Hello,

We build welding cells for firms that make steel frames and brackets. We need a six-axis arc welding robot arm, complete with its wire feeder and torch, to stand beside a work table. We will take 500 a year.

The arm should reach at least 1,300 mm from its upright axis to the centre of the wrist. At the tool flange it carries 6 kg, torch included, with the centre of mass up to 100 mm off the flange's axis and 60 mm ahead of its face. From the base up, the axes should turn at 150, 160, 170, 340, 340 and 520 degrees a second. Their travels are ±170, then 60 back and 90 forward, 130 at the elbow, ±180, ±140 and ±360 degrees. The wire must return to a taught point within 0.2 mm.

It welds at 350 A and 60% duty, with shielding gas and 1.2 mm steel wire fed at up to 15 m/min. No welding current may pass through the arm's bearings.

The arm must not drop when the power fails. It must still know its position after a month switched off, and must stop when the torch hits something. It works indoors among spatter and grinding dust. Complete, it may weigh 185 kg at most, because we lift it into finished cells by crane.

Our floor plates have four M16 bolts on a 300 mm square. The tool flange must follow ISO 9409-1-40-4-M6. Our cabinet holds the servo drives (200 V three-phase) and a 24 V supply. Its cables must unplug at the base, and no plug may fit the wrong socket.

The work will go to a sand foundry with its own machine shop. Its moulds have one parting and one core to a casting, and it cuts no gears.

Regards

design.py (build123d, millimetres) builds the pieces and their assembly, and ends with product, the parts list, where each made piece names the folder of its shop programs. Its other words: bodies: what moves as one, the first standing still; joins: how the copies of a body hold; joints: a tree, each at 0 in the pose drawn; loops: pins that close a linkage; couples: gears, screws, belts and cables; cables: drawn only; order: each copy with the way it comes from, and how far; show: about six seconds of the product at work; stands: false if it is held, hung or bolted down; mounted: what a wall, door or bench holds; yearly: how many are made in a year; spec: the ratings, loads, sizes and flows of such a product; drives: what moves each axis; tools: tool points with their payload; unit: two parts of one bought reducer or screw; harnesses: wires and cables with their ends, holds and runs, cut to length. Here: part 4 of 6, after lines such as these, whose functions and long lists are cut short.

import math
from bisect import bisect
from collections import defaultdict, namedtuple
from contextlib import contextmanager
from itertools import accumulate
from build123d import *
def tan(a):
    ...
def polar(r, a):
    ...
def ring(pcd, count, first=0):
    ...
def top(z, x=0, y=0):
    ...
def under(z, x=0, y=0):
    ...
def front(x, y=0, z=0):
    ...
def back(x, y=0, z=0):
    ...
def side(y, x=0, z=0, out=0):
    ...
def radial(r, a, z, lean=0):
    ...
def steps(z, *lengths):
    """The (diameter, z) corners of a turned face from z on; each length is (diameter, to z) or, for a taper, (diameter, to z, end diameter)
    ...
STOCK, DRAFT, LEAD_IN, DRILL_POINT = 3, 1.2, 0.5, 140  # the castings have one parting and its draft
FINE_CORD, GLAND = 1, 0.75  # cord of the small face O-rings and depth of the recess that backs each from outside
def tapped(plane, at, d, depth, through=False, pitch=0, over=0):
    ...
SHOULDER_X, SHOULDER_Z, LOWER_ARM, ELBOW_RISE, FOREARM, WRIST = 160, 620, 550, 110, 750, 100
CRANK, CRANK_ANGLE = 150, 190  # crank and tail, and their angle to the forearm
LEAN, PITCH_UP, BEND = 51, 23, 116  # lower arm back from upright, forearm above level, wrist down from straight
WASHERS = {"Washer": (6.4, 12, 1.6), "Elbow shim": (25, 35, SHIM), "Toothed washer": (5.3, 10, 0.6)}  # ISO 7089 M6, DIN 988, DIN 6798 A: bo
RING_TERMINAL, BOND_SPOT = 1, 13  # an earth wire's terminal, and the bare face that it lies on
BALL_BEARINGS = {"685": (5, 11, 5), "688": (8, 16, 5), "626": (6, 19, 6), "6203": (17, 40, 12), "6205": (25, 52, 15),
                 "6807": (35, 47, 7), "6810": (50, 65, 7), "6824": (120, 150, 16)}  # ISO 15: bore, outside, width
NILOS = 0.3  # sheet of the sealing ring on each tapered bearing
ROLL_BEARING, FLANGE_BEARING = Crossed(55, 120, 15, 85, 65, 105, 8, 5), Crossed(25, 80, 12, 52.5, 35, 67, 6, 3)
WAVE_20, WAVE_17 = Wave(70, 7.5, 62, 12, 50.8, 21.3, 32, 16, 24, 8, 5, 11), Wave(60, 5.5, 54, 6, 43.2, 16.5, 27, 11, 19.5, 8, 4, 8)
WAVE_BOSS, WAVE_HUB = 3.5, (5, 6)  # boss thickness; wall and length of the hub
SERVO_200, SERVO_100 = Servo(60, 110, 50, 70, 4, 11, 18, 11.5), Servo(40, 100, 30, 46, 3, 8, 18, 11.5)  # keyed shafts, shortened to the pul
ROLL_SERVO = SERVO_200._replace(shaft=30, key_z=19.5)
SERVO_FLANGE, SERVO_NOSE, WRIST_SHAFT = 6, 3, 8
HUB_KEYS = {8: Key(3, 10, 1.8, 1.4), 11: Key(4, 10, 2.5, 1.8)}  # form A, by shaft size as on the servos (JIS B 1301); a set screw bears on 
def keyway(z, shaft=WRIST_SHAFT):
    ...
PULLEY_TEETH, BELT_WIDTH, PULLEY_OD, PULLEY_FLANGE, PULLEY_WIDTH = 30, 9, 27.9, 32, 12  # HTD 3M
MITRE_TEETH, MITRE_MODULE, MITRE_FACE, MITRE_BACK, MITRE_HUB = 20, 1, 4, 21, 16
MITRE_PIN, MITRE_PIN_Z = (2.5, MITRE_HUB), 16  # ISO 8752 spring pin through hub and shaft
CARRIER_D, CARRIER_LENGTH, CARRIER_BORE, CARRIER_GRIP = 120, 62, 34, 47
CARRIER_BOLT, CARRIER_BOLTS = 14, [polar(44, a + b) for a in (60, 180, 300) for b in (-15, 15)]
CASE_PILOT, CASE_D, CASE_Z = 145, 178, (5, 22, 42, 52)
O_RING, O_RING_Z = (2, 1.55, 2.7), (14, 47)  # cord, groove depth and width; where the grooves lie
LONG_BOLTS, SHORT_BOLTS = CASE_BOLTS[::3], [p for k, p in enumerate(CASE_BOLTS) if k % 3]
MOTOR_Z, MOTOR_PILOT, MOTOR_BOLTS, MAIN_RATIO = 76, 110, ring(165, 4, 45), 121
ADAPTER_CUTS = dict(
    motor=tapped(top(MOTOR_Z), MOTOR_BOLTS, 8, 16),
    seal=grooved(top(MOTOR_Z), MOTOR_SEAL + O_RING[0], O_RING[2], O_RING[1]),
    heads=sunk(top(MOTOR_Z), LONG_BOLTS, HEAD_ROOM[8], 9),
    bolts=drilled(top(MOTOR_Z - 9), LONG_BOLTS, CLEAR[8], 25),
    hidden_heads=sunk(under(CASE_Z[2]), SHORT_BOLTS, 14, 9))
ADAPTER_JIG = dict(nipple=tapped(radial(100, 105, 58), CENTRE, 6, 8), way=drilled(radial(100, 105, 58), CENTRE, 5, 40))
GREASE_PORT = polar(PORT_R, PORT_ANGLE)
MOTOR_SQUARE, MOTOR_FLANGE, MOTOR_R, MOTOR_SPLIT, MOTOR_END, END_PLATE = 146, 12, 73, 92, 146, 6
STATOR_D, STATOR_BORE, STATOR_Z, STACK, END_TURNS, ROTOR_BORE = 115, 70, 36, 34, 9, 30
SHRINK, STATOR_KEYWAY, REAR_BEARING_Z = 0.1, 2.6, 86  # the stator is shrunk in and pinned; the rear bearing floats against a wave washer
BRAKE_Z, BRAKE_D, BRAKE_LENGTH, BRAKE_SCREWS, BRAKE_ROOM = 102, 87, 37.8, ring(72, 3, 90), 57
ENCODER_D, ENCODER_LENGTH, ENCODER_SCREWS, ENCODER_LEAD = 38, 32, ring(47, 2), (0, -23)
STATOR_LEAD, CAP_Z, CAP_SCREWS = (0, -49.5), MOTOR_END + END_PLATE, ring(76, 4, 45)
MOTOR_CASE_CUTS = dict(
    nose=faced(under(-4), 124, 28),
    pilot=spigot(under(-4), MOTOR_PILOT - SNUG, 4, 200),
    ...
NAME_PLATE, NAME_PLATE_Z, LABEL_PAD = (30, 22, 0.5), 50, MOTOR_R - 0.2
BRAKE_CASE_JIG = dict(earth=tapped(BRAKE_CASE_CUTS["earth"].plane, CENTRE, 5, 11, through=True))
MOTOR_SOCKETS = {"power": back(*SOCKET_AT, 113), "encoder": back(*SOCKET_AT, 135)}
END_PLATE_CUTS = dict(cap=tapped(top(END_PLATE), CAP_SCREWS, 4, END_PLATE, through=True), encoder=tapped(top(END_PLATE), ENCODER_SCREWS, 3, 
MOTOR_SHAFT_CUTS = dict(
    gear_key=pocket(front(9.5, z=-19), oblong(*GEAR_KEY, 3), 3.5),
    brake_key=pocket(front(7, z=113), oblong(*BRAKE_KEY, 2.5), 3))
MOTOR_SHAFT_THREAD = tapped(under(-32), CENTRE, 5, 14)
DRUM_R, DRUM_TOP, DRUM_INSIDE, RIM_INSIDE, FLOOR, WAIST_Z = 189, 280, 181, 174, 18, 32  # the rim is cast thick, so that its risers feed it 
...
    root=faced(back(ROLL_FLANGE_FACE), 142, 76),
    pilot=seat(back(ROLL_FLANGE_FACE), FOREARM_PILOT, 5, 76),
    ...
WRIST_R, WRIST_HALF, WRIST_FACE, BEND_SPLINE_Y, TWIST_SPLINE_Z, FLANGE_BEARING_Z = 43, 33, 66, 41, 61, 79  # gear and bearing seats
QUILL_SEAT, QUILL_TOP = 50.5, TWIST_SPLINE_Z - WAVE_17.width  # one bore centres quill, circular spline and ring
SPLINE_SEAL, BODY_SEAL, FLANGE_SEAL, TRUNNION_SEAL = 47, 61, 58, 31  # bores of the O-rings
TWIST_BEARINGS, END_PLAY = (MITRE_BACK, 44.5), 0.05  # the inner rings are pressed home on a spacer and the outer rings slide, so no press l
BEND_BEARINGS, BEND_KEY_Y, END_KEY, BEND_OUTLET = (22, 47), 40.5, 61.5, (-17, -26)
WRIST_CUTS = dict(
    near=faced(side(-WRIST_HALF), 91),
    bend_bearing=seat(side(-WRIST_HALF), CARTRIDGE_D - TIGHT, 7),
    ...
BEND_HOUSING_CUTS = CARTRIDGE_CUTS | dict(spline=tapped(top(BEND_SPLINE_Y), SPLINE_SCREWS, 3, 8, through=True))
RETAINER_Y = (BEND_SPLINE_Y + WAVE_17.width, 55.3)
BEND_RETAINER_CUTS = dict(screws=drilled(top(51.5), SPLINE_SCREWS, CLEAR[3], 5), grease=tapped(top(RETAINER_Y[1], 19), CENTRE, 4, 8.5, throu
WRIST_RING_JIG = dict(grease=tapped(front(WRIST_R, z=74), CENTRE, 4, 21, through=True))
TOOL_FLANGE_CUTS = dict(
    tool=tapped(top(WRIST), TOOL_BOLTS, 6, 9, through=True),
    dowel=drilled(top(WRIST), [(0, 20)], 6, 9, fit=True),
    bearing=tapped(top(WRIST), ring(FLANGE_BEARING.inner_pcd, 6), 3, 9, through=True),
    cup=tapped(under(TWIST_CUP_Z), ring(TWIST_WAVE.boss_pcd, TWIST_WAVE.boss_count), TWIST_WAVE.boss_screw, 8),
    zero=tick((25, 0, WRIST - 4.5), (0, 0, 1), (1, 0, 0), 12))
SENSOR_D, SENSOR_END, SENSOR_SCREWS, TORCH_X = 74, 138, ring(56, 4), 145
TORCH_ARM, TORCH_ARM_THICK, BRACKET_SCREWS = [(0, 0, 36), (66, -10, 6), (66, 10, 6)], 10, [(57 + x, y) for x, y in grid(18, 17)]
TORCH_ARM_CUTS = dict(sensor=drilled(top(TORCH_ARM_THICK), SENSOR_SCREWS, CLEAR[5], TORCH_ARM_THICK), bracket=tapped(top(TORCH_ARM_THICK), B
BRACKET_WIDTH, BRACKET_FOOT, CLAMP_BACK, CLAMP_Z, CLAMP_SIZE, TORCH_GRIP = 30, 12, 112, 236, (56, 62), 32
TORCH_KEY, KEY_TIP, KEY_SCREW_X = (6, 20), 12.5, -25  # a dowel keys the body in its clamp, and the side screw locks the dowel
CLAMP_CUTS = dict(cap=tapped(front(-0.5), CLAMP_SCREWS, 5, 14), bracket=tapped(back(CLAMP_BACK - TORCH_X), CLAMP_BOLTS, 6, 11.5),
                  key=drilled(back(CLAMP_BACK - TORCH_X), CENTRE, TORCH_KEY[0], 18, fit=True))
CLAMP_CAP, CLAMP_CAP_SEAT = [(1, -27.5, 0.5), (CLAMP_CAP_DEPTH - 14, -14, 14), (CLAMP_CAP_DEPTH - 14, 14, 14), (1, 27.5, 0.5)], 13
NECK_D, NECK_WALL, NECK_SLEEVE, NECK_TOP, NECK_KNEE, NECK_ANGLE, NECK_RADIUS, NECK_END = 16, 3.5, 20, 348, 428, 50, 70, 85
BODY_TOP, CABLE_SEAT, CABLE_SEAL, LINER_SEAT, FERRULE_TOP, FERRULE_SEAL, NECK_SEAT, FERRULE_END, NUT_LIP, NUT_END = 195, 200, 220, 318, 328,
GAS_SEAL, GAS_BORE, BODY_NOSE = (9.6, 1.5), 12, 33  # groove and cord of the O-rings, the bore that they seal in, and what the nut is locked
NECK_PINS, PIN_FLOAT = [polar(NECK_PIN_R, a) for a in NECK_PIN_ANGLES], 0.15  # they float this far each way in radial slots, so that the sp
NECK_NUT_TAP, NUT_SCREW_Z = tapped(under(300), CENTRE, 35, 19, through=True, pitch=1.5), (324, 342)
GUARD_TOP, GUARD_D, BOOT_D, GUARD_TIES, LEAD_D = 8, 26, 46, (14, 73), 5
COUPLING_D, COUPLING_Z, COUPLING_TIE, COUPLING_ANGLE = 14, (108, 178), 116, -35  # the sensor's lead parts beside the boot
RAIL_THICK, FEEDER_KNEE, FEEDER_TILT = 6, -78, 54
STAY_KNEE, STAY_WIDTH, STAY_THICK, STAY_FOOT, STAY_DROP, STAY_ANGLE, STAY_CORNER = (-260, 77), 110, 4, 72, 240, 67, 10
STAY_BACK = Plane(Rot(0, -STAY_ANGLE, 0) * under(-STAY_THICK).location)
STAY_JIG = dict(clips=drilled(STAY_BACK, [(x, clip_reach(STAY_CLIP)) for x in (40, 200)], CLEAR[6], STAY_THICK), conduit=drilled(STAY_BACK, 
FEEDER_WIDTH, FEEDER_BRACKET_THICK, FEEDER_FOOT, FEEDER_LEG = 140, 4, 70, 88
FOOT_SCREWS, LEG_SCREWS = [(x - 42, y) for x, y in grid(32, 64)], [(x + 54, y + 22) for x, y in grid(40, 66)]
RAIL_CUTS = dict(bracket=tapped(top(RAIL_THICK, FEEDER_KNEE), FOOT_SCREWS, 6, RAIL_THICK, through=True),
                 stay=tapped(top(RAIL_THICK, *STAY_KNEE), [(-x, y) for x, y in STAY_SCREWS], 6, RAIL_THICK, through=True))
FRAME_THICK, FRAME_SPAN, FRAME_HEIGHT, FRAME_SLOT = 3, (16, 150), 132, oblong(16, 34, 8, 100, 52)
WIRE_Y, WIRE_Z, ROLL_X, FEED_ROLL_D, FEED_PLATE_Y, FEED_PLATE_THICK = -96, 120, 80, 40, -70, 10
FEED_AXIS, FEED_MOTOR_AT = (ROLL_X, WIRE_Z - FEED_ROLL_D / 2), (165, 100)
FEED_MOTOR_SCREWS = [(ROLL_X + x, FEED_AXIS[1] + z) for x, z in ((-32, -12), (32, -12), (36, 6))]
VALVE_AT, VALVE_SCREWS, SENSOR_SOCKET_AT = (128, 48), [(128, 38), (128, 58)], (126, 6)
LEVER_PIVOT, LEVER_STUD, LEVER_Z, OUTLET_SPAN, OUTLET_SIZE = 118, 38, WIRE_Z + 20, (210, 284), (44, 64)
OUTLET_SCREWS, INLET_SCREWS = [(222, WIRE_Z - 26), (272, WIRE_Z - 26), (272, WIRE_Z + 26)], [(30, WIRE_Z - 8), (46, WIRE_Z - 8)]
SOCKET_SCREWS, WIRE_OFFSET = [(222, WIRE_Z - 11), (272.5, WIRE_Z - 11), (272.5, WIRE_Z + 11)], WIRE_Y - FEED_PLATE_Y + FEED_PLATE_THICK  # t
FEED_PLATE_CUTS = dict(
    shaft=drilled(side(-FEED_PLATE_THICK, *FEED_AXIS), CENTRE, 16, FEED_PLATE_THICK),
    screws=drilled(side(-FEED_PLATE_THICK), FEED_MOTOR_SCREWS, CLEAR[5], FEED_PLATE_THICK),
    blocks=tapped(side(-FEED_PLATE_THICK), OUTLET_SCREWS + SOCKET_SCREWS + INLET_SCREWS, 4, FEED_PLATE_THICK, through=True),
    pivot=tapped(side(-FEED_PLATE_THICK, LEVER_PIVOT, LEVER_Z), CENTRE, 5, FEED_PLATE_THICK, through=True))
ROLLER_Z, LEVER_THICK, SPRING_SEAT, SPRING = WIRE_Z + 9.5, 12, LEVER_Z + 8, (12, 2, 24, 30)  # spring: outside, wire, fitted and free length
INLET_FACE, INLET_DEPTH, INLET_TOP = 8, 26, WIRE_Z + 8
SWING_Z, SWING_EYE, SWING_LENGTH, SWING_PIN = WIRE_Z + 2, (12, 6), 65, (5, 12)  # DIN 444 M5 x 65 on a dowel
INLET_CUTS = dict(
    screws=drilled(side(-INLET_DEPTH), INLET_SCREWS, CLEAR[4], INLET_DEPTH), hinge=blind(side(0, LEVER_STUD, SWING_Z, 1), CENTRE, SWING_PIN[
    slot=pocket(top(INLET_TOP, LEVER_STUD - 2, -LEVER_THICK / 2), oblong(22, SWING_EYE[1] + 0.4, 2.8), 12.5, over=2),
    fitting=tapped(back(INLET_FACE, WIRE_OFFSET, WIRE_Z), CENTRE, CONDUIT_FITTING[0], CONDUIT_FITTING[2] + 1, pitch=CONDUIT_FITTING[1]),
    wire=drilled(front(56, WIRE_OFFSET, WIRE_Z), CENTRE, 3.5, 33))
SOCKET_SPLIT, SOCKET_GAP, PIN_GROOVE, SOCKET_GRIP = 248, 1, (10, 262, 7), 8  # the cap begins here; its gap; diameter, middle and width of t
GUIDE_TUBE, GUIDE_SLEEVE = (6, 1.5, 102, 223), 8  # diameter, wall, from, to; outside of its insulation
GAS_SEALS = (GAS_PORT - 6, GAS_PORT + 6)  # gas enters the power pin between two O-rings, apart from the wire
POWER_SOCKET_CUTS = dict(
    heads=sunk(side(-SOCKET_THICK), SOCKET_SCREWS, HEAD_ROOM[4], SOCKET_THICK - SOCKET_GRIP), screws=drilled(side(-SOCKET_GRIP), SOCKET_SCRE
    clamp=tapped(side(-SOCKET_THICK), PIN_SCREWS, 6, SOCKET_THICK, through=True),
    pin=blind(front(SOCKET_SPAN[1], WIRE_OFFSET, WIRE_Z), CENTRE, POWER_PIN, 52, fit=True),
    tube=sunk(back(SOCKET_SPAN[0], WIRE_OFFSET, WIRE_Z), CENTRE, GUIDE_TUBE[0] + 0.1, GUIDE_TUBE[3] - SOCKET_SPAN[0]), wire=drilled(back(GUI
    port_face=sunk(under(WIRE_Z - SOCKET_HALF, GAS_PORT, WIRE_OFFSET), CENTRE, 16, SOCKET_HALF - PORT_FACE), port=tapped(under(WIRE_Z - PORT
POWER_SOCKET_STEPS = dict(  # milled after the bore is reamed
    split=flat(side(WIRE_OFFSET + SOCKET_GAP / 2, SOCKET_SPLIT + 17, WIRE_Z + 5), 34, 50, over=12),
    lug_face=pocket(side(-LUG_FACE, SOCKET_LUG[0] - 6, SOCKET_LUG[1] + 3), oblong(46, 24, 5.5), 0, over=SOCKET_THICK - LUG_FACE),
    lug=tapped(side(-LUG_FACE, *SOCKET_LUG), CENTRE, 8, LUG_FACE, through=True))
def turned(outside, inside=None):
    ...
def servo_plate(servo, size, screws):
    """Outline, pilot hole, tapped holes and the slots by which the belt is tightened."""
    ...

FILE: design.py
def make_pin(d, length):
    return turned(steps(0, (d, length)))


# ---------------------------------------------------------------- where the links stand

ORIGIN = Location()
SHOULDER = Pos(SHOULDER_X, 0, SHOULDER_Z)
AT_ARM = SHOULDER * Rot(0, -90 - LEAN, 0)
AT_CRANK = SHOULDER * Rot(0, -PITCH_UP - CRANK_ANGLE, 0)
AT_ROD = Pos((AT_CRANK * Pos(CRANK, 0, 0)).position) * Rot(0, -90 - LEAN, 0)
ELBOW = Pos((AT_ARM * Pos(LOWER_ARM, 0, 0)).position)
AT_HOUSING = ELBOW * Rot(0, -PITCH_UP, 0) * Pos(0, 0, ELBOW_RISE)
AT_ROLL = AT_HOUSING * front(0).location * Rot(0, 0, 90)
AT_ROLL_GEAR = AT_HOUSING * back(GEAR_SEAT).location * Rot(0, 0, 180)
AT_WRIST = AT_HOUSING * Pos(FOREARM, 0, 0) * Rot(0, 90 + BEND, 0)
AT_BEND = AT_HOUSING * side(0, FOREARM, 0, -1).location
AT_TWIST_INPUT = AT_WRIST * side(0, out=1).location
AT_TORCH = AT_WRIST * Rot(0, 0, 180)
AT_TIP = AT_TORCH * Pos(0, 0, NECK_KNEE + TORCH_X / tan(NECK_ANGLE)) * Rot(0, -NECK_ANGLE, 0)
AT_COUPLING = AT_TORCH * Pos(TORCH_X, 0, 0) * Rot(0, 0, COUPLING_ANGLE)
AT_KNEE = AT_HOUSING * Pos(FEEDER_KNEE, 0, PAD_TOP + RAIL_THICK + FEEDER_BRACKET_THICK)
AT_FEEDER = AT_KNEE * Rot(0, -FEEDER_TILT, 0)
AT_STAY = AT_HOUSING * Pos(*STAY_KNEE, PAD_TOP + RAIL_THICK) * Rot(0, 180, 0)
AT_FEED_FACE = AT_FEEDER * Pos(0, FEED_PLATE_Y - FEED_PLATE_THICK, 0)
AT_WIRE = AT_FEEDER * front(0, WIRE_Y, WIRE_Z).location * Rot(0, 0, 90)
AT_FEED_ROLL = AT_FEEDER * side(WIRE_Y, *FEED_AXIS).location
AT_PANEL = side(BOX_FACE, z=BOX_MID).location
AT_BOARD = DOOR_FACE.location * Pos(0, 0, -STANDOFF) * Rot(0, 180, 0)
AT_DRIVE = {"waist": Pos(0, 0, WAIST_Z), "shoulder": SHOULDER * side(DRIVE_Y).location * Rot(0, 0, 180), "elbow": SHOULDER * side(-DRIVE_Y).location}
AT_MOTOR = {axis: at * Pos(0, 0, MOTOR_Z) * Rot(0, 0, 90 * (axis == "waist")) for axis, at in AT_DRIVE.items()}
AT_SOCKET = {name: plane.location for name, plane in MOTOR_SOCKETS.items()}
PLUG_TURN = {"waist": -90, "shoulder": 140, "elbow": 140}  # of the encoder's plug; the power plug looks toward the flange
AT_SERVO = {"roll": AT_ROLL_GEAR * Pos(0, 0, ROLL_MOTOR_FACE), "bend": AT_HOUSING * side(-PLATE_Y, BEND_MOTOR_X).location,
            "twist": AT_HOUSING * side(PLATE_Y, TWIST_MOTOR_X).location * Rot(0, 0, 180)}
AT_CLIP = {"base": BASE_JIG["clip"].plane.location * Rot(0, 0, LOOP_ANGLE),
           "hub": HUB_CUTS["clip"].plane.location * Pos(0, 0, -20) * Rot(0, 0, HUB_CLIP_ANGLE) * Rot(180, 0, 0),
           **{f"stay{k}": AT_STAY * STAY_BACK.location * Pos(*at) * Rot(0, 0, -90) for k, at in enumerate(STAY_JIG["clips"].at, 1)},
           "conduit": AT_STAY * STAY_BACK.location * Pos(*STAY_JIG["conduit"].at[0]) * Rot(0, 0, 70),
           "deck": TURRET_JIG["trunk"].plane.location,
           "turret": side(CHEEK_IN, *TURRET_CLIP[:2], -1).location * Rot(0, 0, TURRET_CLIP[2] + 90)}

# ---------------------------------------------------------------- the pieces go together

PLACES, BODIES, JOINS, ORDER, BONDS = defaultdict(list), defaultdict(list), [], [[]], {}
UP, DOWN = (0, 0, 1), (0, 0, -1)


def point(frame, *at):
    return [round(v, 3) for v in (frame * Pos(*at)).position]


def way(frame, *along):
    return [round(v, 6) for v in (frame * Pos(Vector(*along).normalized())).position - frame.position]


def copy(piece, body, at):
    PLACES[piece].append(at)
    BODIES[body].append(name := f"{piece}-{len(PLACES[piece])}")
    return name


def step(names, frame, along, travel):
    ORDER[-1].append({"put": names, "from": way(frame, *along), "travel": travel})


def put(piece, body, at, along=UP, travel=60, **joins):
    """Adds a copy, which comes along a direction of its own frame; joins are named as press="Shaft-1"."""
    step([name := copy(piece, body, at)], at, along, travel)
    JOINS.extend([name, other, how] for how, other in joins.items())
    return name


def put_unit(parts, at, along=UP, travel=60):
    """The parts of one bought unit, each (piece, body, the copy that it is pressed to)."""
    names = [copy(piece, body, at) for piece, body, _ in parts]
    JOINS.extend([name, on, "press"] for name, (_, _, on) in zip(names, parts) if on)
    step(names, at, along, travel)
    return names


def bearing(size, at, inner, outer, along=UP, travel=60):
    return put_unit([(f"Bearing {size} inner", *inner), (f"Bearing {size} outer", *outer)], at, along, travel)


def screws(body, frame, cut, grip, length, kind="Screw", far_side=False, washer=None):
    """Screws into a cut's tapped holes, through grip millimetres of other pieces."""
    face = frame * cut.plane.location * (Pos(0, 0, -cut.depth) * Rot(0, 180, 0) if far_side else ORIGIN)
    seats = [face * Pos(-x if far_side else x, y, grip) for x, y in cut.at]
    if washer:
        step([copy(washer, body, at) for at in seats], face, UP, 30)
        seats = [at * Pos(0, 0, WASHERS[washer][2]) for at in seats]
    step([copy(f"{kind} M{cut.d}x{length}", body, at) for at in seats], face, UP, length + 1)


def set_screw(body, frame, z, tip, d=3, length=4):
    put(f"Set screw M{d}x{length}", body, frame * front(tip + length, z=z).location, travel=max(12, length + 2))


def grease_plug(body, frame, cut):
    put(f"Set screw M{cut.d}x{max(6, cut.d)}", body, frame * cut.plane.location, travel=12)


def face_seal(body, face, bore, along=UP, travel=40):
    """A fine O-ring on the floor of its recess, under a face whose z looks at the mating piece."""
    put(f"O-ring {bore}x{FINE_CORD}", body, face * Pos(0, 0, FINE_CORD / 2 - GLAND), along, travel)


def bond(body, frame, cut, name):
    """A screw presses an earth wire's terminal on a toothed washer, which bites into unpainted metal."""
    face = frame * cut.plane.location
    terminal = face * Pos(0, 0, TOOTHED)
    put("Toothed washer", body, face, travel=30)
    BONDS[name] = put("Screw M5x10", body, terminal * Pos(0, 0, RING_TERMINAL), travel=11), terminal


@contextmanager
def bench(name, frame, along=UP, travel=150):
    """What is built aside and then goes in as one."""
    ORDER.append([])
    yield
    built = ORDER.pop()
    ORDER[-1].append({"group": name, "steps": built})
    step(["@" + name], frame, along, travel)


def reducer(axis, output, at_output):
    at = AT_DRIVE[axis]
    step([copy("Reducer case", "turret", at), copy("Reducer carrier", output, at_output)], at, UP, 80)
    put("Carrier O-ring", output, at_output * Pos(0, 0, O_RING[1] - O_RING[0] / 2), DOWN, 25)
    for z, along in zip(O_RING_Z, (DOWN, UP)):
        if axis != "waist" or along == UP:
            put("O-ring", "turret", at * Pos(0, 0, z), along, 25)


def main_motor(axis):
    at, rotor = AT_MOTOR[axis], f"{axis} rotor"
    put("Motor O-ring", "turret", at * Pos(0, 0, O_RING[0] / 2 - O_RING[1]), travel=230 if axis == "waist" else 25)
    with bench(f"{axis} motor", at, UP, 320 if axis == "waist" else 100):
        case = put("Motor case", "turret", at)
        stator = [copy("Stator", "turret", at * Pos(0, 0, STATOR_Z)), copy("End winding", "turret", at * Pos(0, 0, STATOR_Z + STACK)), copy("End winding", "turret", at * under(STATOR_Z).location)]
        step(stator, at, UP, 80)
        JOINS.append([stator[0], case, "press"])
        put("Stator pin", "turret", at * side(STATOR_KEYWAY - 0.2 - STATOR_D / 2, z=STATOR_Z + STACK / 2).location, travel=30, press=case)
        put("Name plate", "turret", at * radial(LABEL_PAD - (NAME_PLATE_Z - MOTOR_FLANGE) * tan(DRAFT), 180 * (axis == "shoulder"), NAME_PLATE_Z, DRAFT).location, travel=30, glue=case)
        with bench(f"{axis} motor shaft", at, UP, 140):
            shaft = put("Motor shaft", rotor, at)
            put("Magnet rotor", rotor, at * Pos(0, 0, STATOR_Z), travel=150, glue=shaft)
            bearing("6205", at * Pos(0, 0, 6), (rotor, shaft), ("turret", case), DOWN)
            bearing("6203", at * Pos(0, 0, REAR_BEARING_Z), (rotor, shaft), ("turret", None), travel=100)
        put("Wave washer", "turret", at * Pos(0, 0, REAR_BEARING_Z + BALL_BEARINGS["6203"][2]), travel=100)
        put("Brake case", "turret", at, travel=100)
        bond("turret", at, BRAKE_CASE_JIG["earth"], f"{axis} motor")
        put("Shaft seal", "turret", at * under(3.5).location, press=case)
        put("Brake key", rotor, at * BRAKE_KEY_AT, travel=10, press=shaft)
        put_unit([("Brake body", "turret", None), ("Brake disc", rotor, None)], at * Pos(0, 0, BRAKE_Z), travel=80)
        screws("turret", at, tapped(top(BRAKE_Z), BRAKE_SCREWS, 4, 14), BRAKE_LENGTH - 5, 45)
        put("Motor socket", "turret", at * AT_SOCKET["power"], travel=12)
        put("Encoder socket", "turret", at * AT_SOCKET["encoder"], travel=12)
        with bench(f"{axis} end plate", at, UP, 60):
            put("Motor end plate", "turret", at * Pos(0, 0, MOTOR_END))
            put("Grommet", "turret", at * under(MOTOR_END, *ENCODER_LEAD).location, travel=20)
        screws("turret", at, MOTOR_CASE_CUTS["ties"], CAP_Z - MOTOR_SPLIT, 70)
        put_unit([("Encoder body", "turret", None), ("Encoder disc", rotor, None)], at * Pos(0, 0, CAP_Z))
        set_screw(rotor, at * Rot(0, 0, 90), CAP_Z + 7, tip=4)
        screws("turret", at * Pos(0, 0, MOTOR_END), END_PLATE_CUTS["encoder"], 3, 8)
        put("Encoder cap", "turret", at * Pos(0, 0, CAP_Z))
        screws("turret", at * Pos(0, 0, MOTOR_END), END_PLATE_CUTS["cap"], 4, 10)
        put("Gear key", rotor, at * GEAR_KEY_AT, travel=10, press=shaft)
        put("Input gear", rotor, at * Pos(0, 0, -MOTOR_Z), DOWN)
        screws(rotor, at, MOTOR_SHAFT_THREAD, 38, 50)
    screws("turret", AT_DRIVE[axis], ADAPTER_CUTS["motor"], MOTOR_FLANGE, 25)
    put("Motor plug", "turret", at * AT_SOCKET["power"] * Rot(0, 0, 90), travel=9)
    put("Encoder plug", "turret", at * AT_SOCKET["encoder"] * Rot(0, 0, PLUG_TURN[axis]), travel=9)


def in_keyway(cut):
    return cut.plane.location * Pos(0, 0, -cut.depth)


def clip(piece, body, where, length=12):
    put(piece, body, AT_CLIP[where], travel=30)
    put(f"Screw M6x{length}", body, AT_CLIP[where] * Pos(0, 0, 2), travel=13)


def earth_nut(z):
    put("Toothed washer", "base", AT_PANEL * Pos(*EARTH_STUD, z), travel=20)
    put("Earth nut", "base", AT_PANEL * Pos(*EARTH_STUD, z + TOOTHED), travel=20)


def rod_pin(piece, body, x, lug, clip_y):
    near, far = (AT_ROD * side(0, x, 0, s).location for s in (-1, 1))
    for at in (near, far):
        put("Rod spacer", body, at, (0, 1 if at is near else -1, 0), 50)
    pin = put(piece, body, near, travel=75, press=lug)
    put("Circlip", body, far * Pos(0, 0, clip_y), travel=12, snap=pin)


def keyed(piece, body, at, along, shaft, key_at, screw_z, bore=WRIST_SHAFT, screw=4):
    """A key is pressed into the shaft, the hub slides over it, and a set screw is tightened on the key."""
    key = HUB_KEYS[bore]
    put(f"Key {key.width}x{key.length}", body, key_at * in_keyway(keyway(0, bore)), travel=8, press=shaft)
    put(piece, body, at, along, 30)
    set_screw(body, at, screw_z, bore / 2 - key.in_shaft + key.width, length=screw)


def pulley(body, at, shaft, bore=WRIST_SHAFT):
    piece, screw = ("Pulley", 6) if bore == WRIST_SHAFT else ("Motor pulley", 5)
    keyed(piece, body, at, UP, shaft, at * Pos(0, 0, END_KEY - PULLEY_Y), PULLEY_WIDTH / 2, bore, screw)

def twist_spindle(body, at, housing, housing_at):
    """Each bearing is pressed on by its inner ring; the housing slides over the outer rings."""
    shaft = put("Twist shaft", body, at)
    bearing("688", at * Pos(0, 0, TWIST_BEARINGS[1]), (body, shaft), ("wrist", None), DOWN)
    put("Bearing spacer", body, at, DOWN)
    put(housing, "wrist", housing_at, DOWN)
    bearing("688", at * Pos(0, 0, TWIST_BEARINGS[0]), (body, shaft), ("wrist", None), DOWN)
    gear = put("Mitre gear", body, at, DOWN)
    JOINS.append([put("Spring pin", body, at * front(0, z=MITRE_PIN_Z).location, travel=20, press=shaft), gear, "press"])
    return shaft


GEAR_KEY_AT, BRAKE_KEY_AT = in_keyway(MOTOR_SHAFT_CUTS["gear_key"]), in_keyway(MOTOR_SHAFT_CUTS["brake_key"])

# Base and waist
put("Base", "base", ORIGIN)
put("Waist nipple", "base", WAIST_INLET.location, travel=20)
put("Stop pin", "base", Pos(0, -STOP_R, 0), travel=290, press="Base-1")
put("Stop bush", "base", Pos(0, -STOP_R, STOP_NECK_Z), travel=250, glue="Stop pin-1")
clip("Trunk clip", "base", "base")
with bench("waist gear", ORIGIN, UP, 280):
    reducer("waist", "base", AT_DRIVE["waist"])
    put("Waist plate", "turret", AT_DRIVE["waist"])
    screws("turret", AT_DRIVE["waist"], WAIST_PLATE_CUTS["case"], 20, 35)
    dog = AT_DRIVE["waist"] * Pos(STOP_R, 0, 50)
    put("Stop dog", "turret", dog, DOWN)
    screws("turret", dog, DOG_CUTS["screws"], 7.5, 20)
    screws("turret", AT_DRIVE["waist"], WAIST_PLATE_JIG["outlet"], 0, 10)
screws("base", AT_DRIVE["waist"], tapped(top(0), CARRIER_BOLTS, CARRIER_BOLT, 20), CARRIER_GRIP, 70)
put("Dust ring", "base", ORIGIN, travel=90)
for cut in DUST_RING_JIG.values():
    screws("base", ORIGIN, cut, drum_r(RIM_SCREW_Z - 6) - DUST_RING[0], 20, "Button screw")
with bench("waist hub", ORIGIN, UP, 200):
    put("Waist hub", "turret", ORIGIN)
    put("Turret dowel", "turret", Pos(*TURRET_DOWEL_AT, HUB_TOP - 11), press="Waist hub-1")
    clip("Trunk clip", "turret", "hub")
screws("turret", AT_DRIVE["waist"], WAIST_PLATE_CUTS["hub"], 16, 30)
main_motor("waist")
put("Turret", "turret", ORIGIN)
for bolts, level in ((TURRET_BOLTS[:2] + TURRET_BOLTS[4:], DECK), (TURRET_BOLTS[2:4], DECK - 1)):
    screws("turret", ORIGIN, HUB_CUTS["turret"]._replace(at=bolts), level - HUB_TOP, 45)
ORDER[-1].append({"put": [copy("Well lid", "turret", Pos(0, 0, WELL_Z))], "path": [[0, 0, 70], [340, 0, 0]]})
screws("turret", ORIGIN, TURRET_JIG["well"], WELL_LID_THICK, 12, "Button screw")
ORDER[-1][-1]["travel"] = 70
clip("Trunk clip", "turret", "deck")
clip("Arm clip", "turret", "turret")
bond("turret", ORIGIN, TURRET_JIG["earth"], "turret")
for s in (-1, 1):
    screws("turret", ORIGIN, TURRET_JIG[f"gauge{s}"], 0, 6, "Button screw")
for a, s in zip(STOP_ANGLES, (-1, 1)):
    put("Stop pad", "turret", SHOULDER * Rot(0, -a, 0) * Pos(STOP_MID, STOP_Y, -STOP_PAD[2] / 2), (0, 0, s), 30, glue="Turret-1")

# Lower arm, crank and rod
with bench("lower arm", ORIGIN, (1, 0, 0), 320):
    put("Lower arm", "lower arm", AT_ARM)
    for plane in BUFFER_SEATS.values():
        put("Link buffer", "lower arm", AT_ARM * plane.location, travel=110)
    screws("lower arm", AT_ARM, ARM_CUTS["plug"], 0, 12, "Button screw")
    bond("lower arm", AT_ARM, ARM_JIG["earth"], "lower arm")
    grease_plug("lower arm", AT_ARM, ARM_JIG["outlet"])
    with bench("crank and rod", AT_ARM, (0, 0, 1), 180):
        put("Link rod", "rod", AT_ROD)
        for x, body in ((0, "crank"), (LOWER_ARM, "elbow housing")):
            put_unit([("Needle cage", body, None), ("Needle cup", "rod", "Link rod-1")], AT_ROD * side(0, x, 0, -1).location)
        put("Crank", "crank", AT_CRANK, (0, -1, 0))
        grease_plug("crank", AT_CRANK, CRANK_JIG["outlet"])
        face_seal("crank", AT_CRANK * side(-CRANK_OUT, *GREASE_PORT).location, PORT_SEAL)
        rod_pin("Rod pin", "crank", 0, "Crank-1", LUG_IN)
    put("Crank hub", "crank", AT_CRANK * side(-DRIVE_Y).location)
    bearing("6824", AT_ARM * side(16 - ARM_HUB_FACE).location, ("crank", "Crank hub-1"), ("lower arm", "Lower arm-1"))
ORDER[-1][-1]["turn"] = {"at": point(SHOULDER, 0, 0, 0), "axis": (0, 1, 0), "angle": 100}  # it comes in leaning forward, so that the stop enters its groove
for axis, body, frame, s, length in (("shoulder", "lower arm", AT_ARM, 1, 70), ("elbow", "crank", AT_CRANK, -1, 100)):
    output = frame * side(s * DRIVE_Y).location
    with bench(f"{axis} gear", output, UP, 80):
        reducer(axis, body, output)
    screws(body, output, tapped(top(0), CARRIER_BOLTS, CARRIER_BOLT, 20), CARRIER_GRIP, length)
    screws("turret", AT_DRIVE[axis], tapped(top(CASE_Z[1]), SHORT_BOLTS, 8, 16), 20, 35)
    put("Motor adapter", "turret", AT_DRIVE[axis])
    screws("turret", AT_DRIVE[axis], tapped(top(CASE_Z[1]), LONG_BOLTS, 8, 16), 45, 60)
    put("Grease nipple", "turret", AT_DRIVE[axis] * ADAPTER_JIG["nipple"].plane.location, travel=20)
    main_motor(axis)
    put("Lead grommet", "turret", TURRET_JIG[f"lead{s}"].plane.location, travel=20)

# Elbow housing with the roll drive
with bench("elbow housing", AT_ARM, (1, 0, -0.6), 200):
    put("Elbow housing", "elbow housing", AT_HOUSING)
    for s in (-1, 1):
        bearing("32005", AT_HOUSING * side(s * (LUG_HALF - 15), 0, -ELBOW_RISE).location, ("lower arm", None), ("elbow housing", "Elbow housing-1"))
        put("Sealing ring", "lower arm", AT_HOUSING * side(s * LUG_HALF, 0, -ELBOW_RISE).location)
    put("Strain relief", "elbow housing", AT_HOUSING * LEAD_EXIT.location, travel=20)
    bond("elbow housing", AT_HOUSING, HOUSING_JIG["earth"], "elbow housing")
    grease_plug("elbow housing", AT_HOUSING, HOUSING_JIG["grease"])
    put("Roll shaft", "forearm", AT_ROLL, travel=300)
    bearing("6807", AT_HOUSING * back(-22).location, ("forearm", "Roll shaft-1"), ("elbow housing", None), travel=150)
    put("Roll flexspline", "forearm", AT_ROLL_GEAR, travel=130)
    screws("forearm", AT_ROLL, ROLL_SHAFT_JIG["cup"], WAVE_BOSS, 12)
    face_seal("elbow housing", AT_ROLL_GEAR, ROLL_SEAL, travel=120)
    put("Roll circular spline", "elbow housing", AT_ROLL_GEAR, travel=120)
    face_seal("elbow housing", AT_ROLL_GEAR * under(WAVE_20.width).location, ROLL_SEAL, DOWN, 120)
    put("Roll motor plate", "elbow housing", AT_ROLL_GEAR, travel=120)
    grease_plug("elbow housing", AT_ROLL_GEAR, ROLL_MOTOR_PLATE_JIG["outlet"])
    screws("elbow housing", AT_HOUSING, HOUSING_JIG["spline"], 13, 20)
    face_seal("elbow housing", AT_SERVO["roll"], SERVO_SEAL, travel=120)
    with bench("roll servo", AT_ROLL_GEAR, UP, 120):
        servo_at = AT_SERVO["roll"] * Rot(0, 180, 0)
        put_unit([("Roll servo", "elbow housing", None), ("Roll servo shaft", "roll rotor", None)], servo_at)
        keyed("Roll wave generator", "roll rotor", AT_ROLL_GEAR * Rot(0, 0, 180), DOWN, "Roll servo shaft-1", servo_at * Pos(0, 0, ROLL_SERVO.key_z), -WAVE_HUB[1] / 2, WAVE_20.shaft)
    screws("elbow housing", AT_ROLL_GEAR, ROLL_MOTOR_PLATE_CUTS["motor"], SERVO_FLANGE, 12)
    mouth = AT_ROLL * Pos(0, 0, TUBE_END - ROLL_BEARING.width)
    step([copy("Roll bearing outer", "elbow housing", mouth), copy("Roll bearing inner", "forearm", mouth * Rot(0, 0, 22.5))], mouth, UP, 50)
    screws("elbow housing", AT_HOUSING, HOUSING_CUTS["roll_screws"], 9.5, 20)
    with bench("roll flange", AT_ROLL, UP, 60):
        put("Roll flange", "forearm", AT_ROLL)
        put("Dowel", "forearm", AT_ROLL * Pos(FOREARM_DOWEL, 0, ROLL_FLANGE_FACE - 7), press="Roll flange-1")
    screws("forearm", AT_ROLL, tapped(top(TUBE_END), ROLL_FLANGE_CUTS["screws"].at, 5, 15), 10, 20)
    screws("forearm", AT_ROLL, ROLL_SHAFT_JIG["flange"], 18, 30)
for s in (-1, 1):
    ear = AT_ARM * side(0, LOWER_ARM, 0, s).location
    put("Elbow shim", "lower arm", ear * Pos(0, 0, LUG_HALF + NILOS))
    put("Elbow trunnion", "lower arm", ear)  # pushed in by hand; the preload clamps the cone against its shoulder
    put("Grease nipple", "lower arm", ear * TRUNNION_CUTS["nipple"].plane.location, travel=30)
    screws("lower arm", AT_ARM, ARM_CUTS[f"trunnion{s}"], 5, 16)
    put("Elbow cap", "lower arm", ear * Pos(0, 0, EAR_OUT), travel=30)
    screws("lower arm", AT_ARM, ARM_CUTS[f"cap{s}"], 3, 10, "Button screw")
rod_pin("Tail pin", "elbow housing", LOWER_ARM, "Elbow housing-1", TAIL_OUT)

# Forearm and wrist
with bench("forearm", AT_ROLL, UP, 40):
    put("Forearm", "forearm", AT_HOUSING)
    with bench("wrist", AT_WRIST, UP, 140):
        put("Wrist body", "wrist", AT_WRIST)
        for name in ("twist_outlet", "bend_outlet"):
            grease_plug("wrist", AT_WRIST, WRIST_CUTS[name])
        bearing("6810", AT_WRIST * side(-26).location, ("forearm", None), ("wrist", "Wrist body-1"))
        bearing("685", AT_BEND * Pos(0, 0, BEND_BEARINGS[0]), ("bend input", None), ("wrist", "Wrist body-1"))  # its outer ring stands proud and centres the bend flexspline
        with bench("twist quill", AT_WRIST, UP, 70):
            spindle = AT_WRIST * Rot(0, 0, 180 / MITRE_TEETH)
            shaft = twist_spindle("twist shaft", spindle, "Twist quill", AT_WRIST)
            keyed("Twist wave generator", "twist shaft", spindle * under(TWIST_SPLINE_Z).location, DOWN, shaft, spindle * Pos(0, 0, END_KEY), -WAVE_HUB[1] / 2)
        gear = AT_WRIST * under(TWIST_SPLINE_Z).location
        put("Twist circular spline", "wrist", gear, DOWN)
        screws("wrist", AT_WRIST, WRIST_CUTS["spline"], TWIST_SPLINE_Z - QUILL_SEAT, 20)
        face_seal("wrist", AT_WRIST * Pos(0, 0, WRIST_FACE), BODY_SEAL)
        with bench("flange unit", AT_WRIST, UP, 40):  # lowered while the input is turned, so that the teeth enter evenly
            put("Tool flange", "flange", AT_TORCH)
            put("Dowel", "flange", AT_TORCH * Pos(*TOOL_FLANGE_CUTS["dowel"].at[0], WRIST - 7), press="Tool flange-1")
            put_unit([("Flange bearing outer", "wrist", None), ("Flange bearing inner", "flange", None)], AT_WRIST * Pos(0, 0, FLANGE_BEARING_Z), DOWN)
            PLACES["Flange bearing outer"][0] *= Rot(0, 0, 30)
            screws("flange", AT_TORCH, TOOL_FLANGE_CUTS["bearing"], 8.5, 16, far_side=True)
            put("Twist flexspline", "flange", gear)
            screws("flange", AT_TORCH, TOOL_FLANGE_CUTS["cup"], WAVE_BOSS, 10)
            face_seal("wrist", AT_WRIST * Pos(0, 0, FLANGE_BEARING_Z), FLANGE_SEAL, DOWN)
            put("Wrist ring", "wrist", AT_WRIST, DOWN)
            grease_plug("wrist", AT_WRIST, WRIST_RING_JIG["grease"])
        screws("wrist", AT_WRIST, WRIST_CUTS["ring"], 21.5, 30)
    put("Bend housing", "forearm", AT_BEND)  # its ground journal slides into the standing inner ring, which the preload clamps against its shoulder
    screws("forearm", AT_HOUSING, FOREARM_CUTS["cartridge-1"], 5, 12)
    put("Bend flexspline", "wrist", AT_WRIST * side(-BEND_SPLINE_Y).location)
    screws("wrist", AT_WRIST, WRIST_CUTS["cup_screws"], WAVE_BOSS, 12)
    face_seal("forearm", AT_BEND * Pos(0, 0, BEND_SPLINE_Y), SPLINE_SEAL)
    put("Bend circular spline", "forearm", AT_BEND * Pos(0, 0, BEND_SPLINE_Y))
    with bench("bend input", AT_BEND, UP, 50):
        shaft = put("Bend shaft", "bend input", AT_BEND)
        bearing("688", AT_BEND * Pos(0, 0, BEND_BEARINGS[1]), ("bend input", shaft), ("forearm", None))
        keyed("Bend wave generator", "bend input", AT_BEND * Pos(0, 0, BEND_SPLINE_Y), DOWN, shaft, AT_BEND * Pos(0, 0, BEND_KEY_Y), -WAVE_HUB[1] / 2)
    face_seal("forearm", AT_BEND * under(RETAINER_Y[0]).location, SPLINE_SEAL, DOWN)
    put("Bend retainer", "forearm", AT_BEND)
    grease_plug("forearm", AT_BEND, BEND_RETAINER_CUTS["grease"])
    screws("forearm", AT_BEND, BEND_HOUSING_CUTS["spline"], 10.5, 16)
    put("Bend seal", "forearm", AT_BEND * under(RETAINER_Y[1]).location, DOWN, 30, press="Bend retainer-1")
    pulley("bend input", AT_BEND * Pos(0, 0, PULLEY_Y), shaft)
    face_seal("wrist", AT_TWIST_INPUT * Pos(0, 0, WRIST_HALF), TRUNNION_SEAL)
    with bench("twist input", AT_TWIST_INPUT, UP, 70):
        shaft = twist_spindle("twist input", AT_TWIST_INPUT, "Wrist trunnion", AT_TWIST_INPUT)
        put("Twist seal", "wrist", AT_TWIST_INPUT * under(FOREARM_FACE).location, DOWN, 30, press="Wrist trunnion-1")
    screws("wrist", AT_WRIST, WRIST_CUTS["trunnion_screws"], 10, 20)
    bearing("6810", AT_TWIST_INPUT * Pos(0, 0, 35), ("wrist", "Wrist trunnion-1"), ("forearm", "Forearm-1"))
    put("Wrist shim", "forearm", AT_HOUSING * side(42, FOREARM).location)
    put("Bearing cap", "forearm", AT_HOUSING * side(0, FOREARM, 0, 1).location)
    screws("forearm", AT_HOUSING, FOREARM_CUTS["cartridge1"], 5, 12)
    pulley("twist input", AT_TWIST_INPUT * Pos(0, 0, PULLEY_Y), shaft)
for y, z in FOREARM_BOLTS:
    inward = [[round(length * v, 3) for v in way(AT_HOUSING, *along)] for length, along in ((31, (1, 0, 0)), (30, (0, y, z)))]
    ORDER[-1].append({"put": [copy("Screw M6x30", "forearm", AT_HOUSING * front(POCKET_X, y, z).location)], "path": inward})
bond("forearm", AT_HOUSING, FOREARM_CUTS["earth"], "forearm")
for axis, s, size, mount, x in (("bend", -1, SERVO_200, BEND_PLATE, BEND_MOTOR_X), ("twist", 1, SERVO_100, TWIST_PLATE, TWIST_MOTOR_X)):
    at, name = AT_SERVO[axis], axis.capitalize()
    with bench(f"{axis} servo", at, UP, 130):
        put(f"{name} motor plate", "forearm", at)
        put_unit([(f"{name} servo", "forearm", None), (f"{name} servo shaft", f"{axis} rotor", None)], at, DOWN)
        screws("forearm", at, servo_plate(size, *mount)[2]["servo"], SERVO_FLANGE, 10)
        pulley(f"{axis} rotor", at * Pos(0, 0, PULLEY_Y - PLATE_Y), f"{name} servo shaft-1", size.shaft_d)
    ORDER[-1].append({"put": [copy(f"{name} belt", "forearm", AT_HOUSING * side(s * (PULLEY_Y + PULLEY_WIDTH / 2), x).location)], "in_place": "wound"})
    screws("forearm", AT_HOUSING, FOREARM_CUTS[f"plate{s}"], FOREARM_FACE - PLATE_Y, 12)

# Connector panel and covers
for name in ("earth", "strap"):
    bond("base", ORIGIN, BASE_JIG[name], f"base {name}")
with bench("connector panel", AT_PANEL, UP, 60):
    put("Connector plate", "base", AT_PANEL)
    for name, (x, y, shell) in CONNECTORS.items():
        put(f"{name.capitalize()} receptacle", "base", AT_PANEL * Pos(x, y, PLATE_THICK))
        screws("base", AT_PANEL, CONNECTOR_PLATE_JIG[name], 3, 6)
    stud = AT_PANEL * Pos(*EARTH_STUD, 0)
    put("Toothed washer", "base", stud * under(0).location, travel=20)
    put("Earth screw", "base", stud * under(-TOOTHED - RING_TERMINAL).location)
    earth_nut(PLATE_THICK)
screws("base", ORIGIN, BASE_JIG["plate"], PLATE_THICK, 12, "Button screw")
earth_nut(WORKS_EARTH + RING_TERMINAL)
with bench("battery door", DOOR_FACE.location, UP, 60):
    put("Battery door", "base", DOOR_FACE.location)
    step([copy("Standoff", "base", AT_BOARD * Pos(x, y, -STANDOFF)) for x, y in BOARD_SCREWS], AT_BOARD, UP, 20)
    put("Battery board", "base", AT_BOARD)
    screws("base", AT_BOARD, tapped(top(0), BOARD_SCREWS, 3, 7), BOARD_THICK, 8)
screws("base", ORIGIN, BASE_JIG["door"], PLATE_THICK, 12, "Button screw")
for name, (x, y, shell) in CONNECTORS.items():
    put(f"{name.capitalize()} plug", "base", AT_PANEL * Pos(x, y, PLATE_THICK))
for a in (0, 180):
    put("Hatch", "base", on_drum(a, HATCH_Z).location * Pos(0, 0, 0.04), travel=30)
    for k in range(4):
        screws("base", ORIGIN, BASE_JIG[f"hatch{a}{k}"], HATCH_THICK + 0.04, 10, "Button screw")
put("Type plate", "base", on_drum(*TYPE_PLATE_AT).location * Pos(0, 0, 0.03), travel=30)
for k in range(4):
    screws("base", ORIGIN, BASE_JIG[f"type{k}"], TYPE_PLATE_THICK + 0.03, 10, "Button screw")
for s in (-1, 1):
    put("Lead box lid", "turret", Plane((LEAD_BOX[0], s * LEAD_BOX_FACE, 392), (-s, 0, 0), (0, s, 0)).location, travel=50)
    screws("turret", ORIGIN, TURRET_CUTS[f"lid{s}"], LEAD_LID[2], 12)
    put("Side cover", "forearm", AT_HOUSING * Rot(90 + 90 * s, 0, 0) * Pos(0, -FOREARM_FACE, 0), (0, -1, 0))
    screws("forearm", AT_HOUSING, FOREARM_CUTS[f"cover{s}"], 14.5, 20)
put("Tail cover", "elbow housing", AT_HOUSING, (-1, 0, 0), 240)
screws("elbow housing", AT_HOUSING, TAIL_COVER_CUTS["screws"], 5, 16)
for cut in TAIL_COVER_JIG.values():
    screws("elbow housing", AT_HOUSING, cut, 0, 6, "Button screw")

# Wire feeder
put("Feeder rail", "elbow housing", AT_HOUSING * Pos(0, 0, PAD_TOP))
for cuts in (HOUSING_CUTS, TAIL_COVER_CUTS):
    screws("elbow housing", AT_HOUSING, cuts["rail"], RAIL_THICK, 16)
put("Cable stay", "elbow housing", AT_STAY, DOWN)
screws("elbow housing", AT_HOUSING * Pos(0, 0, PAD_TOP), RAIL_CUTS["stay"], STAY_THICK, 10)

for piece, where in (("Stay clip", "stay1"), ("Stay clip", "stay2"), ("Conduit clip", "conduit")):
    clip(piece, "elbow housing", where, 16)
    put("Lock nut", "elbow housing", AT_CLIP[where] * under(-STAY_THICK).location, travel=14)
put("Feeder bracket", "elbow housing", AT_KNEE)
screws("elbow housing", AT_HOUSING * Pos(0, 0, PAD_TOP), RAIL_CUTS["bracket"], FEEDER_BRACKET_THICK, 10)
put("Feeder frame", "elbow housing", AT_FEEDER, (1, 0, 0.3), 100)
screws("elbow housing", AT_FEEDER, tapped(top(0), LEG_SCREWS, 6, 0), FRAME_THICK, 16)
step([copy("Lock nut", "elbow housing", AT_FEEDER * under(-FEEDER_BRACKET_THICK, x, y).location) for x, y in LEG_SCREWS], AT_FEEDER, DOWN, 12)
put("Gas valve", "elbow housing", AT_FEEDER * Pos(*VALVE_AT, FRAME_THICK))
screws("elbow housing", AT_FEEDER, tapped(top(FRAME_THICK), VALVE_SCREWS, 4, 0), FRAME_THICK, 10, far_side=True)
put("Sensor socket", "elbow housing", AT_FEEDER * under(0, *SENSOR_SOCKET_AT).location, travel=20)
put("Socket nut", "elbow housing", AT_FEEDER * Pos(*SENSOR_SOCKET_AT, FRAME_THICK), travel=20)
put_unit([("Feed motor", "elbow housing", None)], AT_FEEDER, (0, 1, 0), 50)
ORDER[-1][-1]["put"].append(copy("Feed motor shaft", "feed roll", AT_FEED_ROLL))
put("Feed plate", "elbow housing", AT_FEEDER * Pos(0, FEED_PLATE_Y, 0), (0, -1, 0))
screws("elbow housing", AT_FEEDER, tapped(side(FEED_PLATE_Y + FRAME_THICK), FEED_MOTOR_SCREWS, 5, 12), FRAME_THICK + FEED_PLATE_THICK, 20)
put("Feed roll", "feed roll", AT_FEED_ROLL)
set_screw("feed roll", AT_FEED_ROLL, 10.5, 4.5, 4, 6)
stud = AT_FEED_FACE * Pos(LEVER_STUD, -LEVER_THICK / 2, SPRING_SEAT)
with bench("inlet", AT_FEEDER, (0, -1, 0), 60):
    put("Inlet block", "elbow housing", AT_FEED_FACE)
    put("Conduit fitting", "elbow housing", AT_FEED_FACE * INLET_CUTS["fitting"].plane.location, travel=20)
    put("Pressure stud", "elbow housing", stud * Pos(0, 0, SWING_Z - SPRING_SEAT), travel=20)
    put("Swing pin", "elbow housing", AT_FEED_FACE * side(0, LEVER_STUD, SWING_Z, -1).location, DOWN, 20)
screws("elbow housing", AT_FEED_FACE, tapped(side(0, out=-1), INLET_SCREWS, 4, 10), INLET_DEPTH, 35)
with bench("pressure lever", AT_FEEDER, UP, 65):
    roller = AT_FEED_FACE * side(0, ROLL_X, ROLLER_Z, -1).location
    put("Roller pin", "elbow housing", roller)
    bearing("626", roller * Pos(0, 0, 13), ("elbow housing", "Roller pin-1"), ("pressure roll", None), DOWN)
    put("Pressure lever", "elbow housing", AT_FEED_FACE, (0, 1, 0), press="Roller pin-1")
put("Pivot bush", "elbow housing", AT_FEED_FACE * side(0, LEVER_PIVOT, LEVER_Z, -1).location)
screws("elbow housing", AT_FEEDER * Pos(0, FEED_PLATE_Y, 0), FEED_PLATE_CUTS["pivot"], 15, 25)
put("Washer", "elbow housing", stud)
put("Pressure spring", "elbow housing", stud * Pos(0, 0, WASHERS["Washer"][2]))
put("Pressure knob", "elbow housing", stud * Pos(0, 0, WASHERS["Washer"][2] + SPRING[2]))
with bench("power socket", AT_FEEDER, (0, -1, 0), 60):
    put("Power socket", "elbow housing", AT_FEED_FACE)
    put("Guide tube", "elbow housing", AT_WIRE, DOWN, solder="Power socket-1")
    put("Guide sleeve", "elbow housing", AT_WIRE * Pos(0, 0, GUIDE_TUBE[2]), DOWN, 120, glue="Guide tube-1")
    put("Gas fitting", "elbow housing", AT_FEED_FACE * POWER_SOCKET_CUTS["port"].plane.location)
screws("elbow housing", AT_FEED_FACE, tapped(side(0, out=-1), SOCKET_SCREWS, 4, 10), SOCKET_GRIP, 16)
put("Terminal screw", "elbow housing", AT_FEED_FACE * POWER_SOCKET_STEPS["lug"].plane.location * Pos(0, 0, 2.5))
with bench("power pin", AT_WIRE, UP, 100):
    put("Torch cable plug", "elbow housing", AT_WIRE, clamp="Power socket-1")
    for z in GAS_SEALS[::-1]:
        put("Gas O-ring", "elbow housing", AT_WIRE * Pos(0, 0, z), DOWN, 25)
put("Socket cap", "elbow housing", AT_FEED_FACE, (0, -1, 0), clamp="Torch cable plug-1")
screws("elbow housing", AT_FEED_FACE, POWER_SOCKET_CUTS["clamp"], 0, 25)
put("Outlet block", "elbow housing", AT_FEED_FACE, (0, -1, 0))
screws("elbow housing", AT_FEED_FACE, tapped(side(0, out=-1), OUTLET_SCREWS, 4, 10), 31, 40)

# Torch
put("Collision sensor", "flange", AT_TORCH)
screws("flange", AT_TORCH, TOOL_FLANGE_CUTS["tool"], 8, 16)
with bench("torch", AT_TORCH, UP, 60):
    grip, barrel = AT_TORCH * Pos(TORCH_X, 0, CLAMP_Z), AT_TORCH * Pos(TORCH_X, 0, 0)
    put("Torch arm", "flange", AT_TORCH * Pos(0, 0, SENSOR_END))
    put("Torch bracket", "flange", AT_TORCH, (0, 1, 0))
    screws("flange", AT_TORCH * Pos(0, 0, SENSOR_END), TORCH_ARM_CUTS["bracket"], BRACKET_FOOT, 20, far_side=True)
    with bench("torch clamp", grip, (1, 0, 0), 60):
        put("Torch clamp", "flange", grip)
        put("Torch key", "flange", grip * back(-KEY_TIP).location, travel=30, press="Torch clamp-1")
        set_screw("flange", grip * Pos(KEY_SCREW_X, 0, 0) * Rot(0, 0, 90), 0, TORCH_KEY[0] / 2, 5, 25)
    screws("flange", grip, CLAMP_CUTS["bracket"], 20, 30, washer="Washer")
    with bench("torch body", barrel, (1, 0, 0), 60):
        put("Torch body", "flange", barrel, clamp="Torch clamp-1")
        put("Body insulator", "flange", barrel, travel=170, glue="Torch body-1")
        put("Torch conductor", "flange", barrel, travel=170, glue="Body insulator-1")
    put("Clamp cap", "flange", grip, (1, 0, 0), clamp="Torch body-1")
    screws("flange", grip, CLAMP_CUTS["cap"], CLAMP_CAP_SEAT + 0.5, 25)
    with bench("torch cable", barrel, DOWN, 140):
        put("Torch cable boot", "flange", barrel)
        put("Gas O-ring", "flange", barrel * Pos(0, 0, CABLE_SEAL), travel=110)
    with bench("torch neck", AT_TORCH, UP, 70):
        put("Torch neck", "flange", AT_TORCH)
        put("Neck ferrule", "flange", barrel, DOWN, solder="Torch neck-1")  # both ends are silver brazed by torch
        put("Tip holder", "flange", AT_TIP, solder="Torch neck-1")
        for piece, at in (("Thrust bush", barrel), ("Neck nut", barrel), ("Neck sleeve", AT_TORCH)):  # slid on from the tip's end, round the bend
            ORDER[-1].append({"put": [copy(piece, "flange", at)], "along": "Torch neck-1"})
        for x, y in NECK_PINS:
            put("Neck pin", "flange", barrel * under(NECK_SEAT + 4.5, x, y).location, press="Neck ferrule-1")
        put("Gas O-ring", "flange", barrel * Pos(0, 0, FERRULE_SEAL), DOWN, 45)
        ORDER[-1].append({"put": [copy("Neck liner", "flange", AT_TORCH)], "in_place": "threaded"})
    for z in NUT_SCREW_Z:
        set_screw("flange", barrel * Rot(0, 0, 90), z, BODY_NOSE / 2, 5, 5)
    put("Contact tip", "flange", AT_TIP)
    put("Nozzle bush", "flange", AT_TIP, travel=90)
    put("Gas diffuser", "flange", AT_TIP)
    put("Nozzle", "flange", AT_TIP, travel=90)
    put("Lead coupling", "flange", AT_COUPLING * Pos((BOOT_D + COUPLING_D) / 2, 0, 0), (1, 0, 0), 30)
    for piece, z in (("Coupling tie", COUPLING_TIE), *(("Guard tie", z) for z in GUARD_TIES)):
        ORDER[-1].append({"put": [name := copy(piece, "flange", AT_COUPLING * Pos(0, 0, z))], "in_place": "tied"})
        JOINS.append([name, "Torch cable boot-1", "tie"])
    JOINS.append(["Coupling tie-1", "Lead coupling-1", "tie"])
screws("flange", AT_TORCH, tapped(top(SENSOR_END), SENSOR_SCREWS, 5, 12), TORCH_ARM_THICK, 20)


def placed(piece, part):
    return [at * part for at in PLACES[piece]]


# ---------------------------------------------------------------- wiring
# The controller and the welding power source stand in cabinets of their own, with the stop button that cuts the servo amplifiers.
#   200 V three-phase, one amplifier an axis: 4.6 A (14 A peak) to each main motor, 1.6 A (5 A) to each wrist motor, by the power receptacle
#   24 V, 4 A in all, one brake output an axis (0.85 A at most), and the collision sensor's input, by the brake receptacle
#   5 V, 0.6 A and one serial line an encoder, by the signal receptacle
#   3.6 V, 0.2 mA from the battery board to the encoders' turn counters; the controller watches this voltage by the signal receptacle
#   24 V, 3 A from the power source's feed control to the feed motor, 0.2 A to the gas valve, and 350 A of welding current, by the hanging loom
# Each harness is finished and tested on a bench. The receptacles' pigtails plug into the arm's harness inside the connector box, and the battery lead stays on the arm's side.
# An encoder's supply, data and battery pairs share one screen, which is clamped all round in each metal plug; its drain wire has a pin of its own as far as the encoder's frame.
# Earth comes by the power receptacle to every motor and to base, turret, lower arm, elbow housing and forearm, and by the earth stud to the base.

AXES = ("waist", "shoulder", "elbow", "roll", "bend", "twist")
PHASES = (("U", "red"), ("V", "white"), ("W", "black"), ("PE", "green-yellow"))
ENCODER_CORES = (("5V", "red"), ("0V", "black"), ("SD+", "blue"), ("SD-", "white"))
BRAKE_CORES, BATTERY_CORES = (("BRAKE+", "yellow"), ("BRAKE-", "blue")), (("VBAT", "orange"), ("GND", "grey"))
FEED_CORES = (("FEED+", "red"), ("FEED-", "black"), ("FEED 5V", "brown"), ("FEED 0V", "blue"), ("FEED A", "white"), ("FEED B", "grey"))


def end(on, by, frame, at, out, row=None, **more):
    return {"on": on, "by": by, "at": point(frame, *at), "out": way(frame, *out), **({"row": way(frame, *row)} if row else {}), **more}


def hold(frame, at, along, **by):
    return {**by, "at": point(frame, *at), "along": way(frame, *along)}


def in_clip(name, where, d):
    return hold(AT_CLIP[where], (clip_reach(d), 0, d / 2 + 2.5), (0, 1, 0), by=name, after=name)


def led(frame, *points):
    return [point(frame, *p) for p in points]


def covered(cover, *via):
    return {"via": list(via), "cover": cover}


def tied(*via):
    return covered("ties", *via)


def sleeved(*via):
    return covered("braid", *via)


def solder_cups(name, count):
    x, y, shell = CONNECTORS[name]
    cups = [p for pcd in range(shell.barrel - 8, 10, -11) for p in ring(pcd, int(pcd * math.pi / 5.4))]
    pins = {str(k): p for k, p in enumerate(cups[:count], 1)}
    if name == "signal":  # the screens end on the shell's ring, and so on the earthed panel
        pins |= {f"shell{k}": p for k, p in enumerate(ring(shell.barrel - 2, len(AXES)), 1)}
    return end(f"{name.capitalize()} receptacle-1", "solder", AT_PANEL, (x, y, PLATE_THICK - 18), DOWN, pins={k: point(AT_PANEL, x + u, y + v, PLATE_THICK - 18) for k, (u, v) in pins.items()})


def earthed(name, angle):
    screw, frame = BONDS[name]
    return end(screw, "ring M5", frame, (0, 0, 0), (*polar(1, angle), 0.35), UP)


def inline(by, x, z, s, **more):
    """One half of the plug pairs over the roll gear, where the forearm's harness parts from the arm's."""
    return end("Elbow housing-1", by, AT_HOUSING, (x, 0, z), (0, s, 0), (1, 0, 0), **more)


def flex(size, colour):
    return f"AWG{size} PTFE flex 600 V {colour}"


def in_box(name, s, **more):
    """One half of a plug pair in the connector box; s is 1 for the panel's half."""
    by, at, out = BOX_PAIRS[name]
    return end("Base-1", by, ORIGIN, at, [s * c for c in out], (0, 1, 0), **more)


def strands(cores, net, gauge, amps, *ends):
    """Single wires between two plugs, each given as (plug, pins before the first)."""
    return [[net * (line != "PE") + line, *(f"{plug}.{first + n}" for plug, first in ends), flex(gauge, colour), amps * (line != "PE")] for n, (line, colour) in enumerate(cores, 1)]


def screened(k, *ends):
    """One encoder's cable; each end is (plug, pins before the first, what takes the screen)."""
    cores = [[f"J{k + 1} " * (n < 5) + line, *(str(first + n) for _, first, _ in ends), colour, 0.1 if n < 5 else 0.001] for n, (line, colour) in enumerate(ENCODER_CORES + BATTERY_CORES, 1)]
    return {"kind": "6x0.08 screened twisted-pair robot cable", "d": 3.8, "from": ends[0][0], "to": ends[1][0], "cores": cores + [["SCREEN", *(str(screen) for *_, screen in ends), "green", 0]]}


INLINE = {"wrist power": ("Mini-Fit 2x7", -42, 46.5), "wrist signal": ("Micro-Fit 2x7", -6, 45)}
BOX_PAIRS = {"main motors": ("Mini-Fit 2x8", (100, -272, 98), DOWN), "wrist motors": ("Mini-Fit 2x7", (100, -226, 98), DOWN),
             "brakes": ("Micro-Fit 2x7", (-30, -296, 30), (-1, 0, 0)), "encoders": ("D-sub 44", (-4, -238, 33), (-1, 0, 0))}
FORKS = {"waist": ((-62, -62, 300), (0.7, -0.7, 0)), "shoulder": ((32, 136, 474), (0.4, 0, 1)), "elbow": ((32, -136, 474), (0.4, 0, 1))}  # where each motor cable's jacket begins
ARM_ENDS = {"battery": {"board": "Battery board-1", "ref": "J1"}, **{name: in_box(name, -1, mates=f"Panel {panel}.{name}") for name, panel in zip(BOX_PAIRS, ("power", "power", "brake", "signal"))},
            "sensor": end("Elbow housing-1", "Micro-Fit 2x1", AT_HOUSING, (-78, 0, -56.3), (1, 0, 0), (0, 1, 0)),
            "base earth": earthed("base earth", -90), "turret earth": earthed("turret", 0), "arm earth": earthed("lower arm", 180), "housing earth": earthed("elbow housing", -90),
            **{name: inline(*pair, -1) for name, pair in INLINE.items()}}
FOREARM_ENDS = {"forearm earth": earthed("forearm", 0), **{name: inline(*pair, 1, mates=f"Arm.{name}") for name, pair in INLINE.items()}}
EARTHS = {"main motors.13": "base earth.1", "main motors.14": "turret earth.1", "main motors.15": "arm earth.1", "wrist motors.13": "housing earth.1", "wrist motors.14": "wrist power.13"}
ARM_WIRES = [["PE", *pins, flex(18, "green-yellow")] for pins in EARTHS.items()]
POWER_WIRES = [["PE", f"receptacle.{n}", pin, flex(18, "green-yellow")] for n, pin in enumerate(EARTHS, 25)]
SENSOR_CORES = (("SHOCK+", "brown"), ("SHOCK-", "blue"))
BRAKE_WIRES, SIGNAL_CABLES = strands(SENSOR_CORES, "", 24, 0.01, ("receptacle", 12), ("brakes", 12)), []
FOREARM_WIRES, FOREARM_CABLES = [["PE", "wrist power.13", "forearm earth.1", flex(18, "green-yellow")]], []
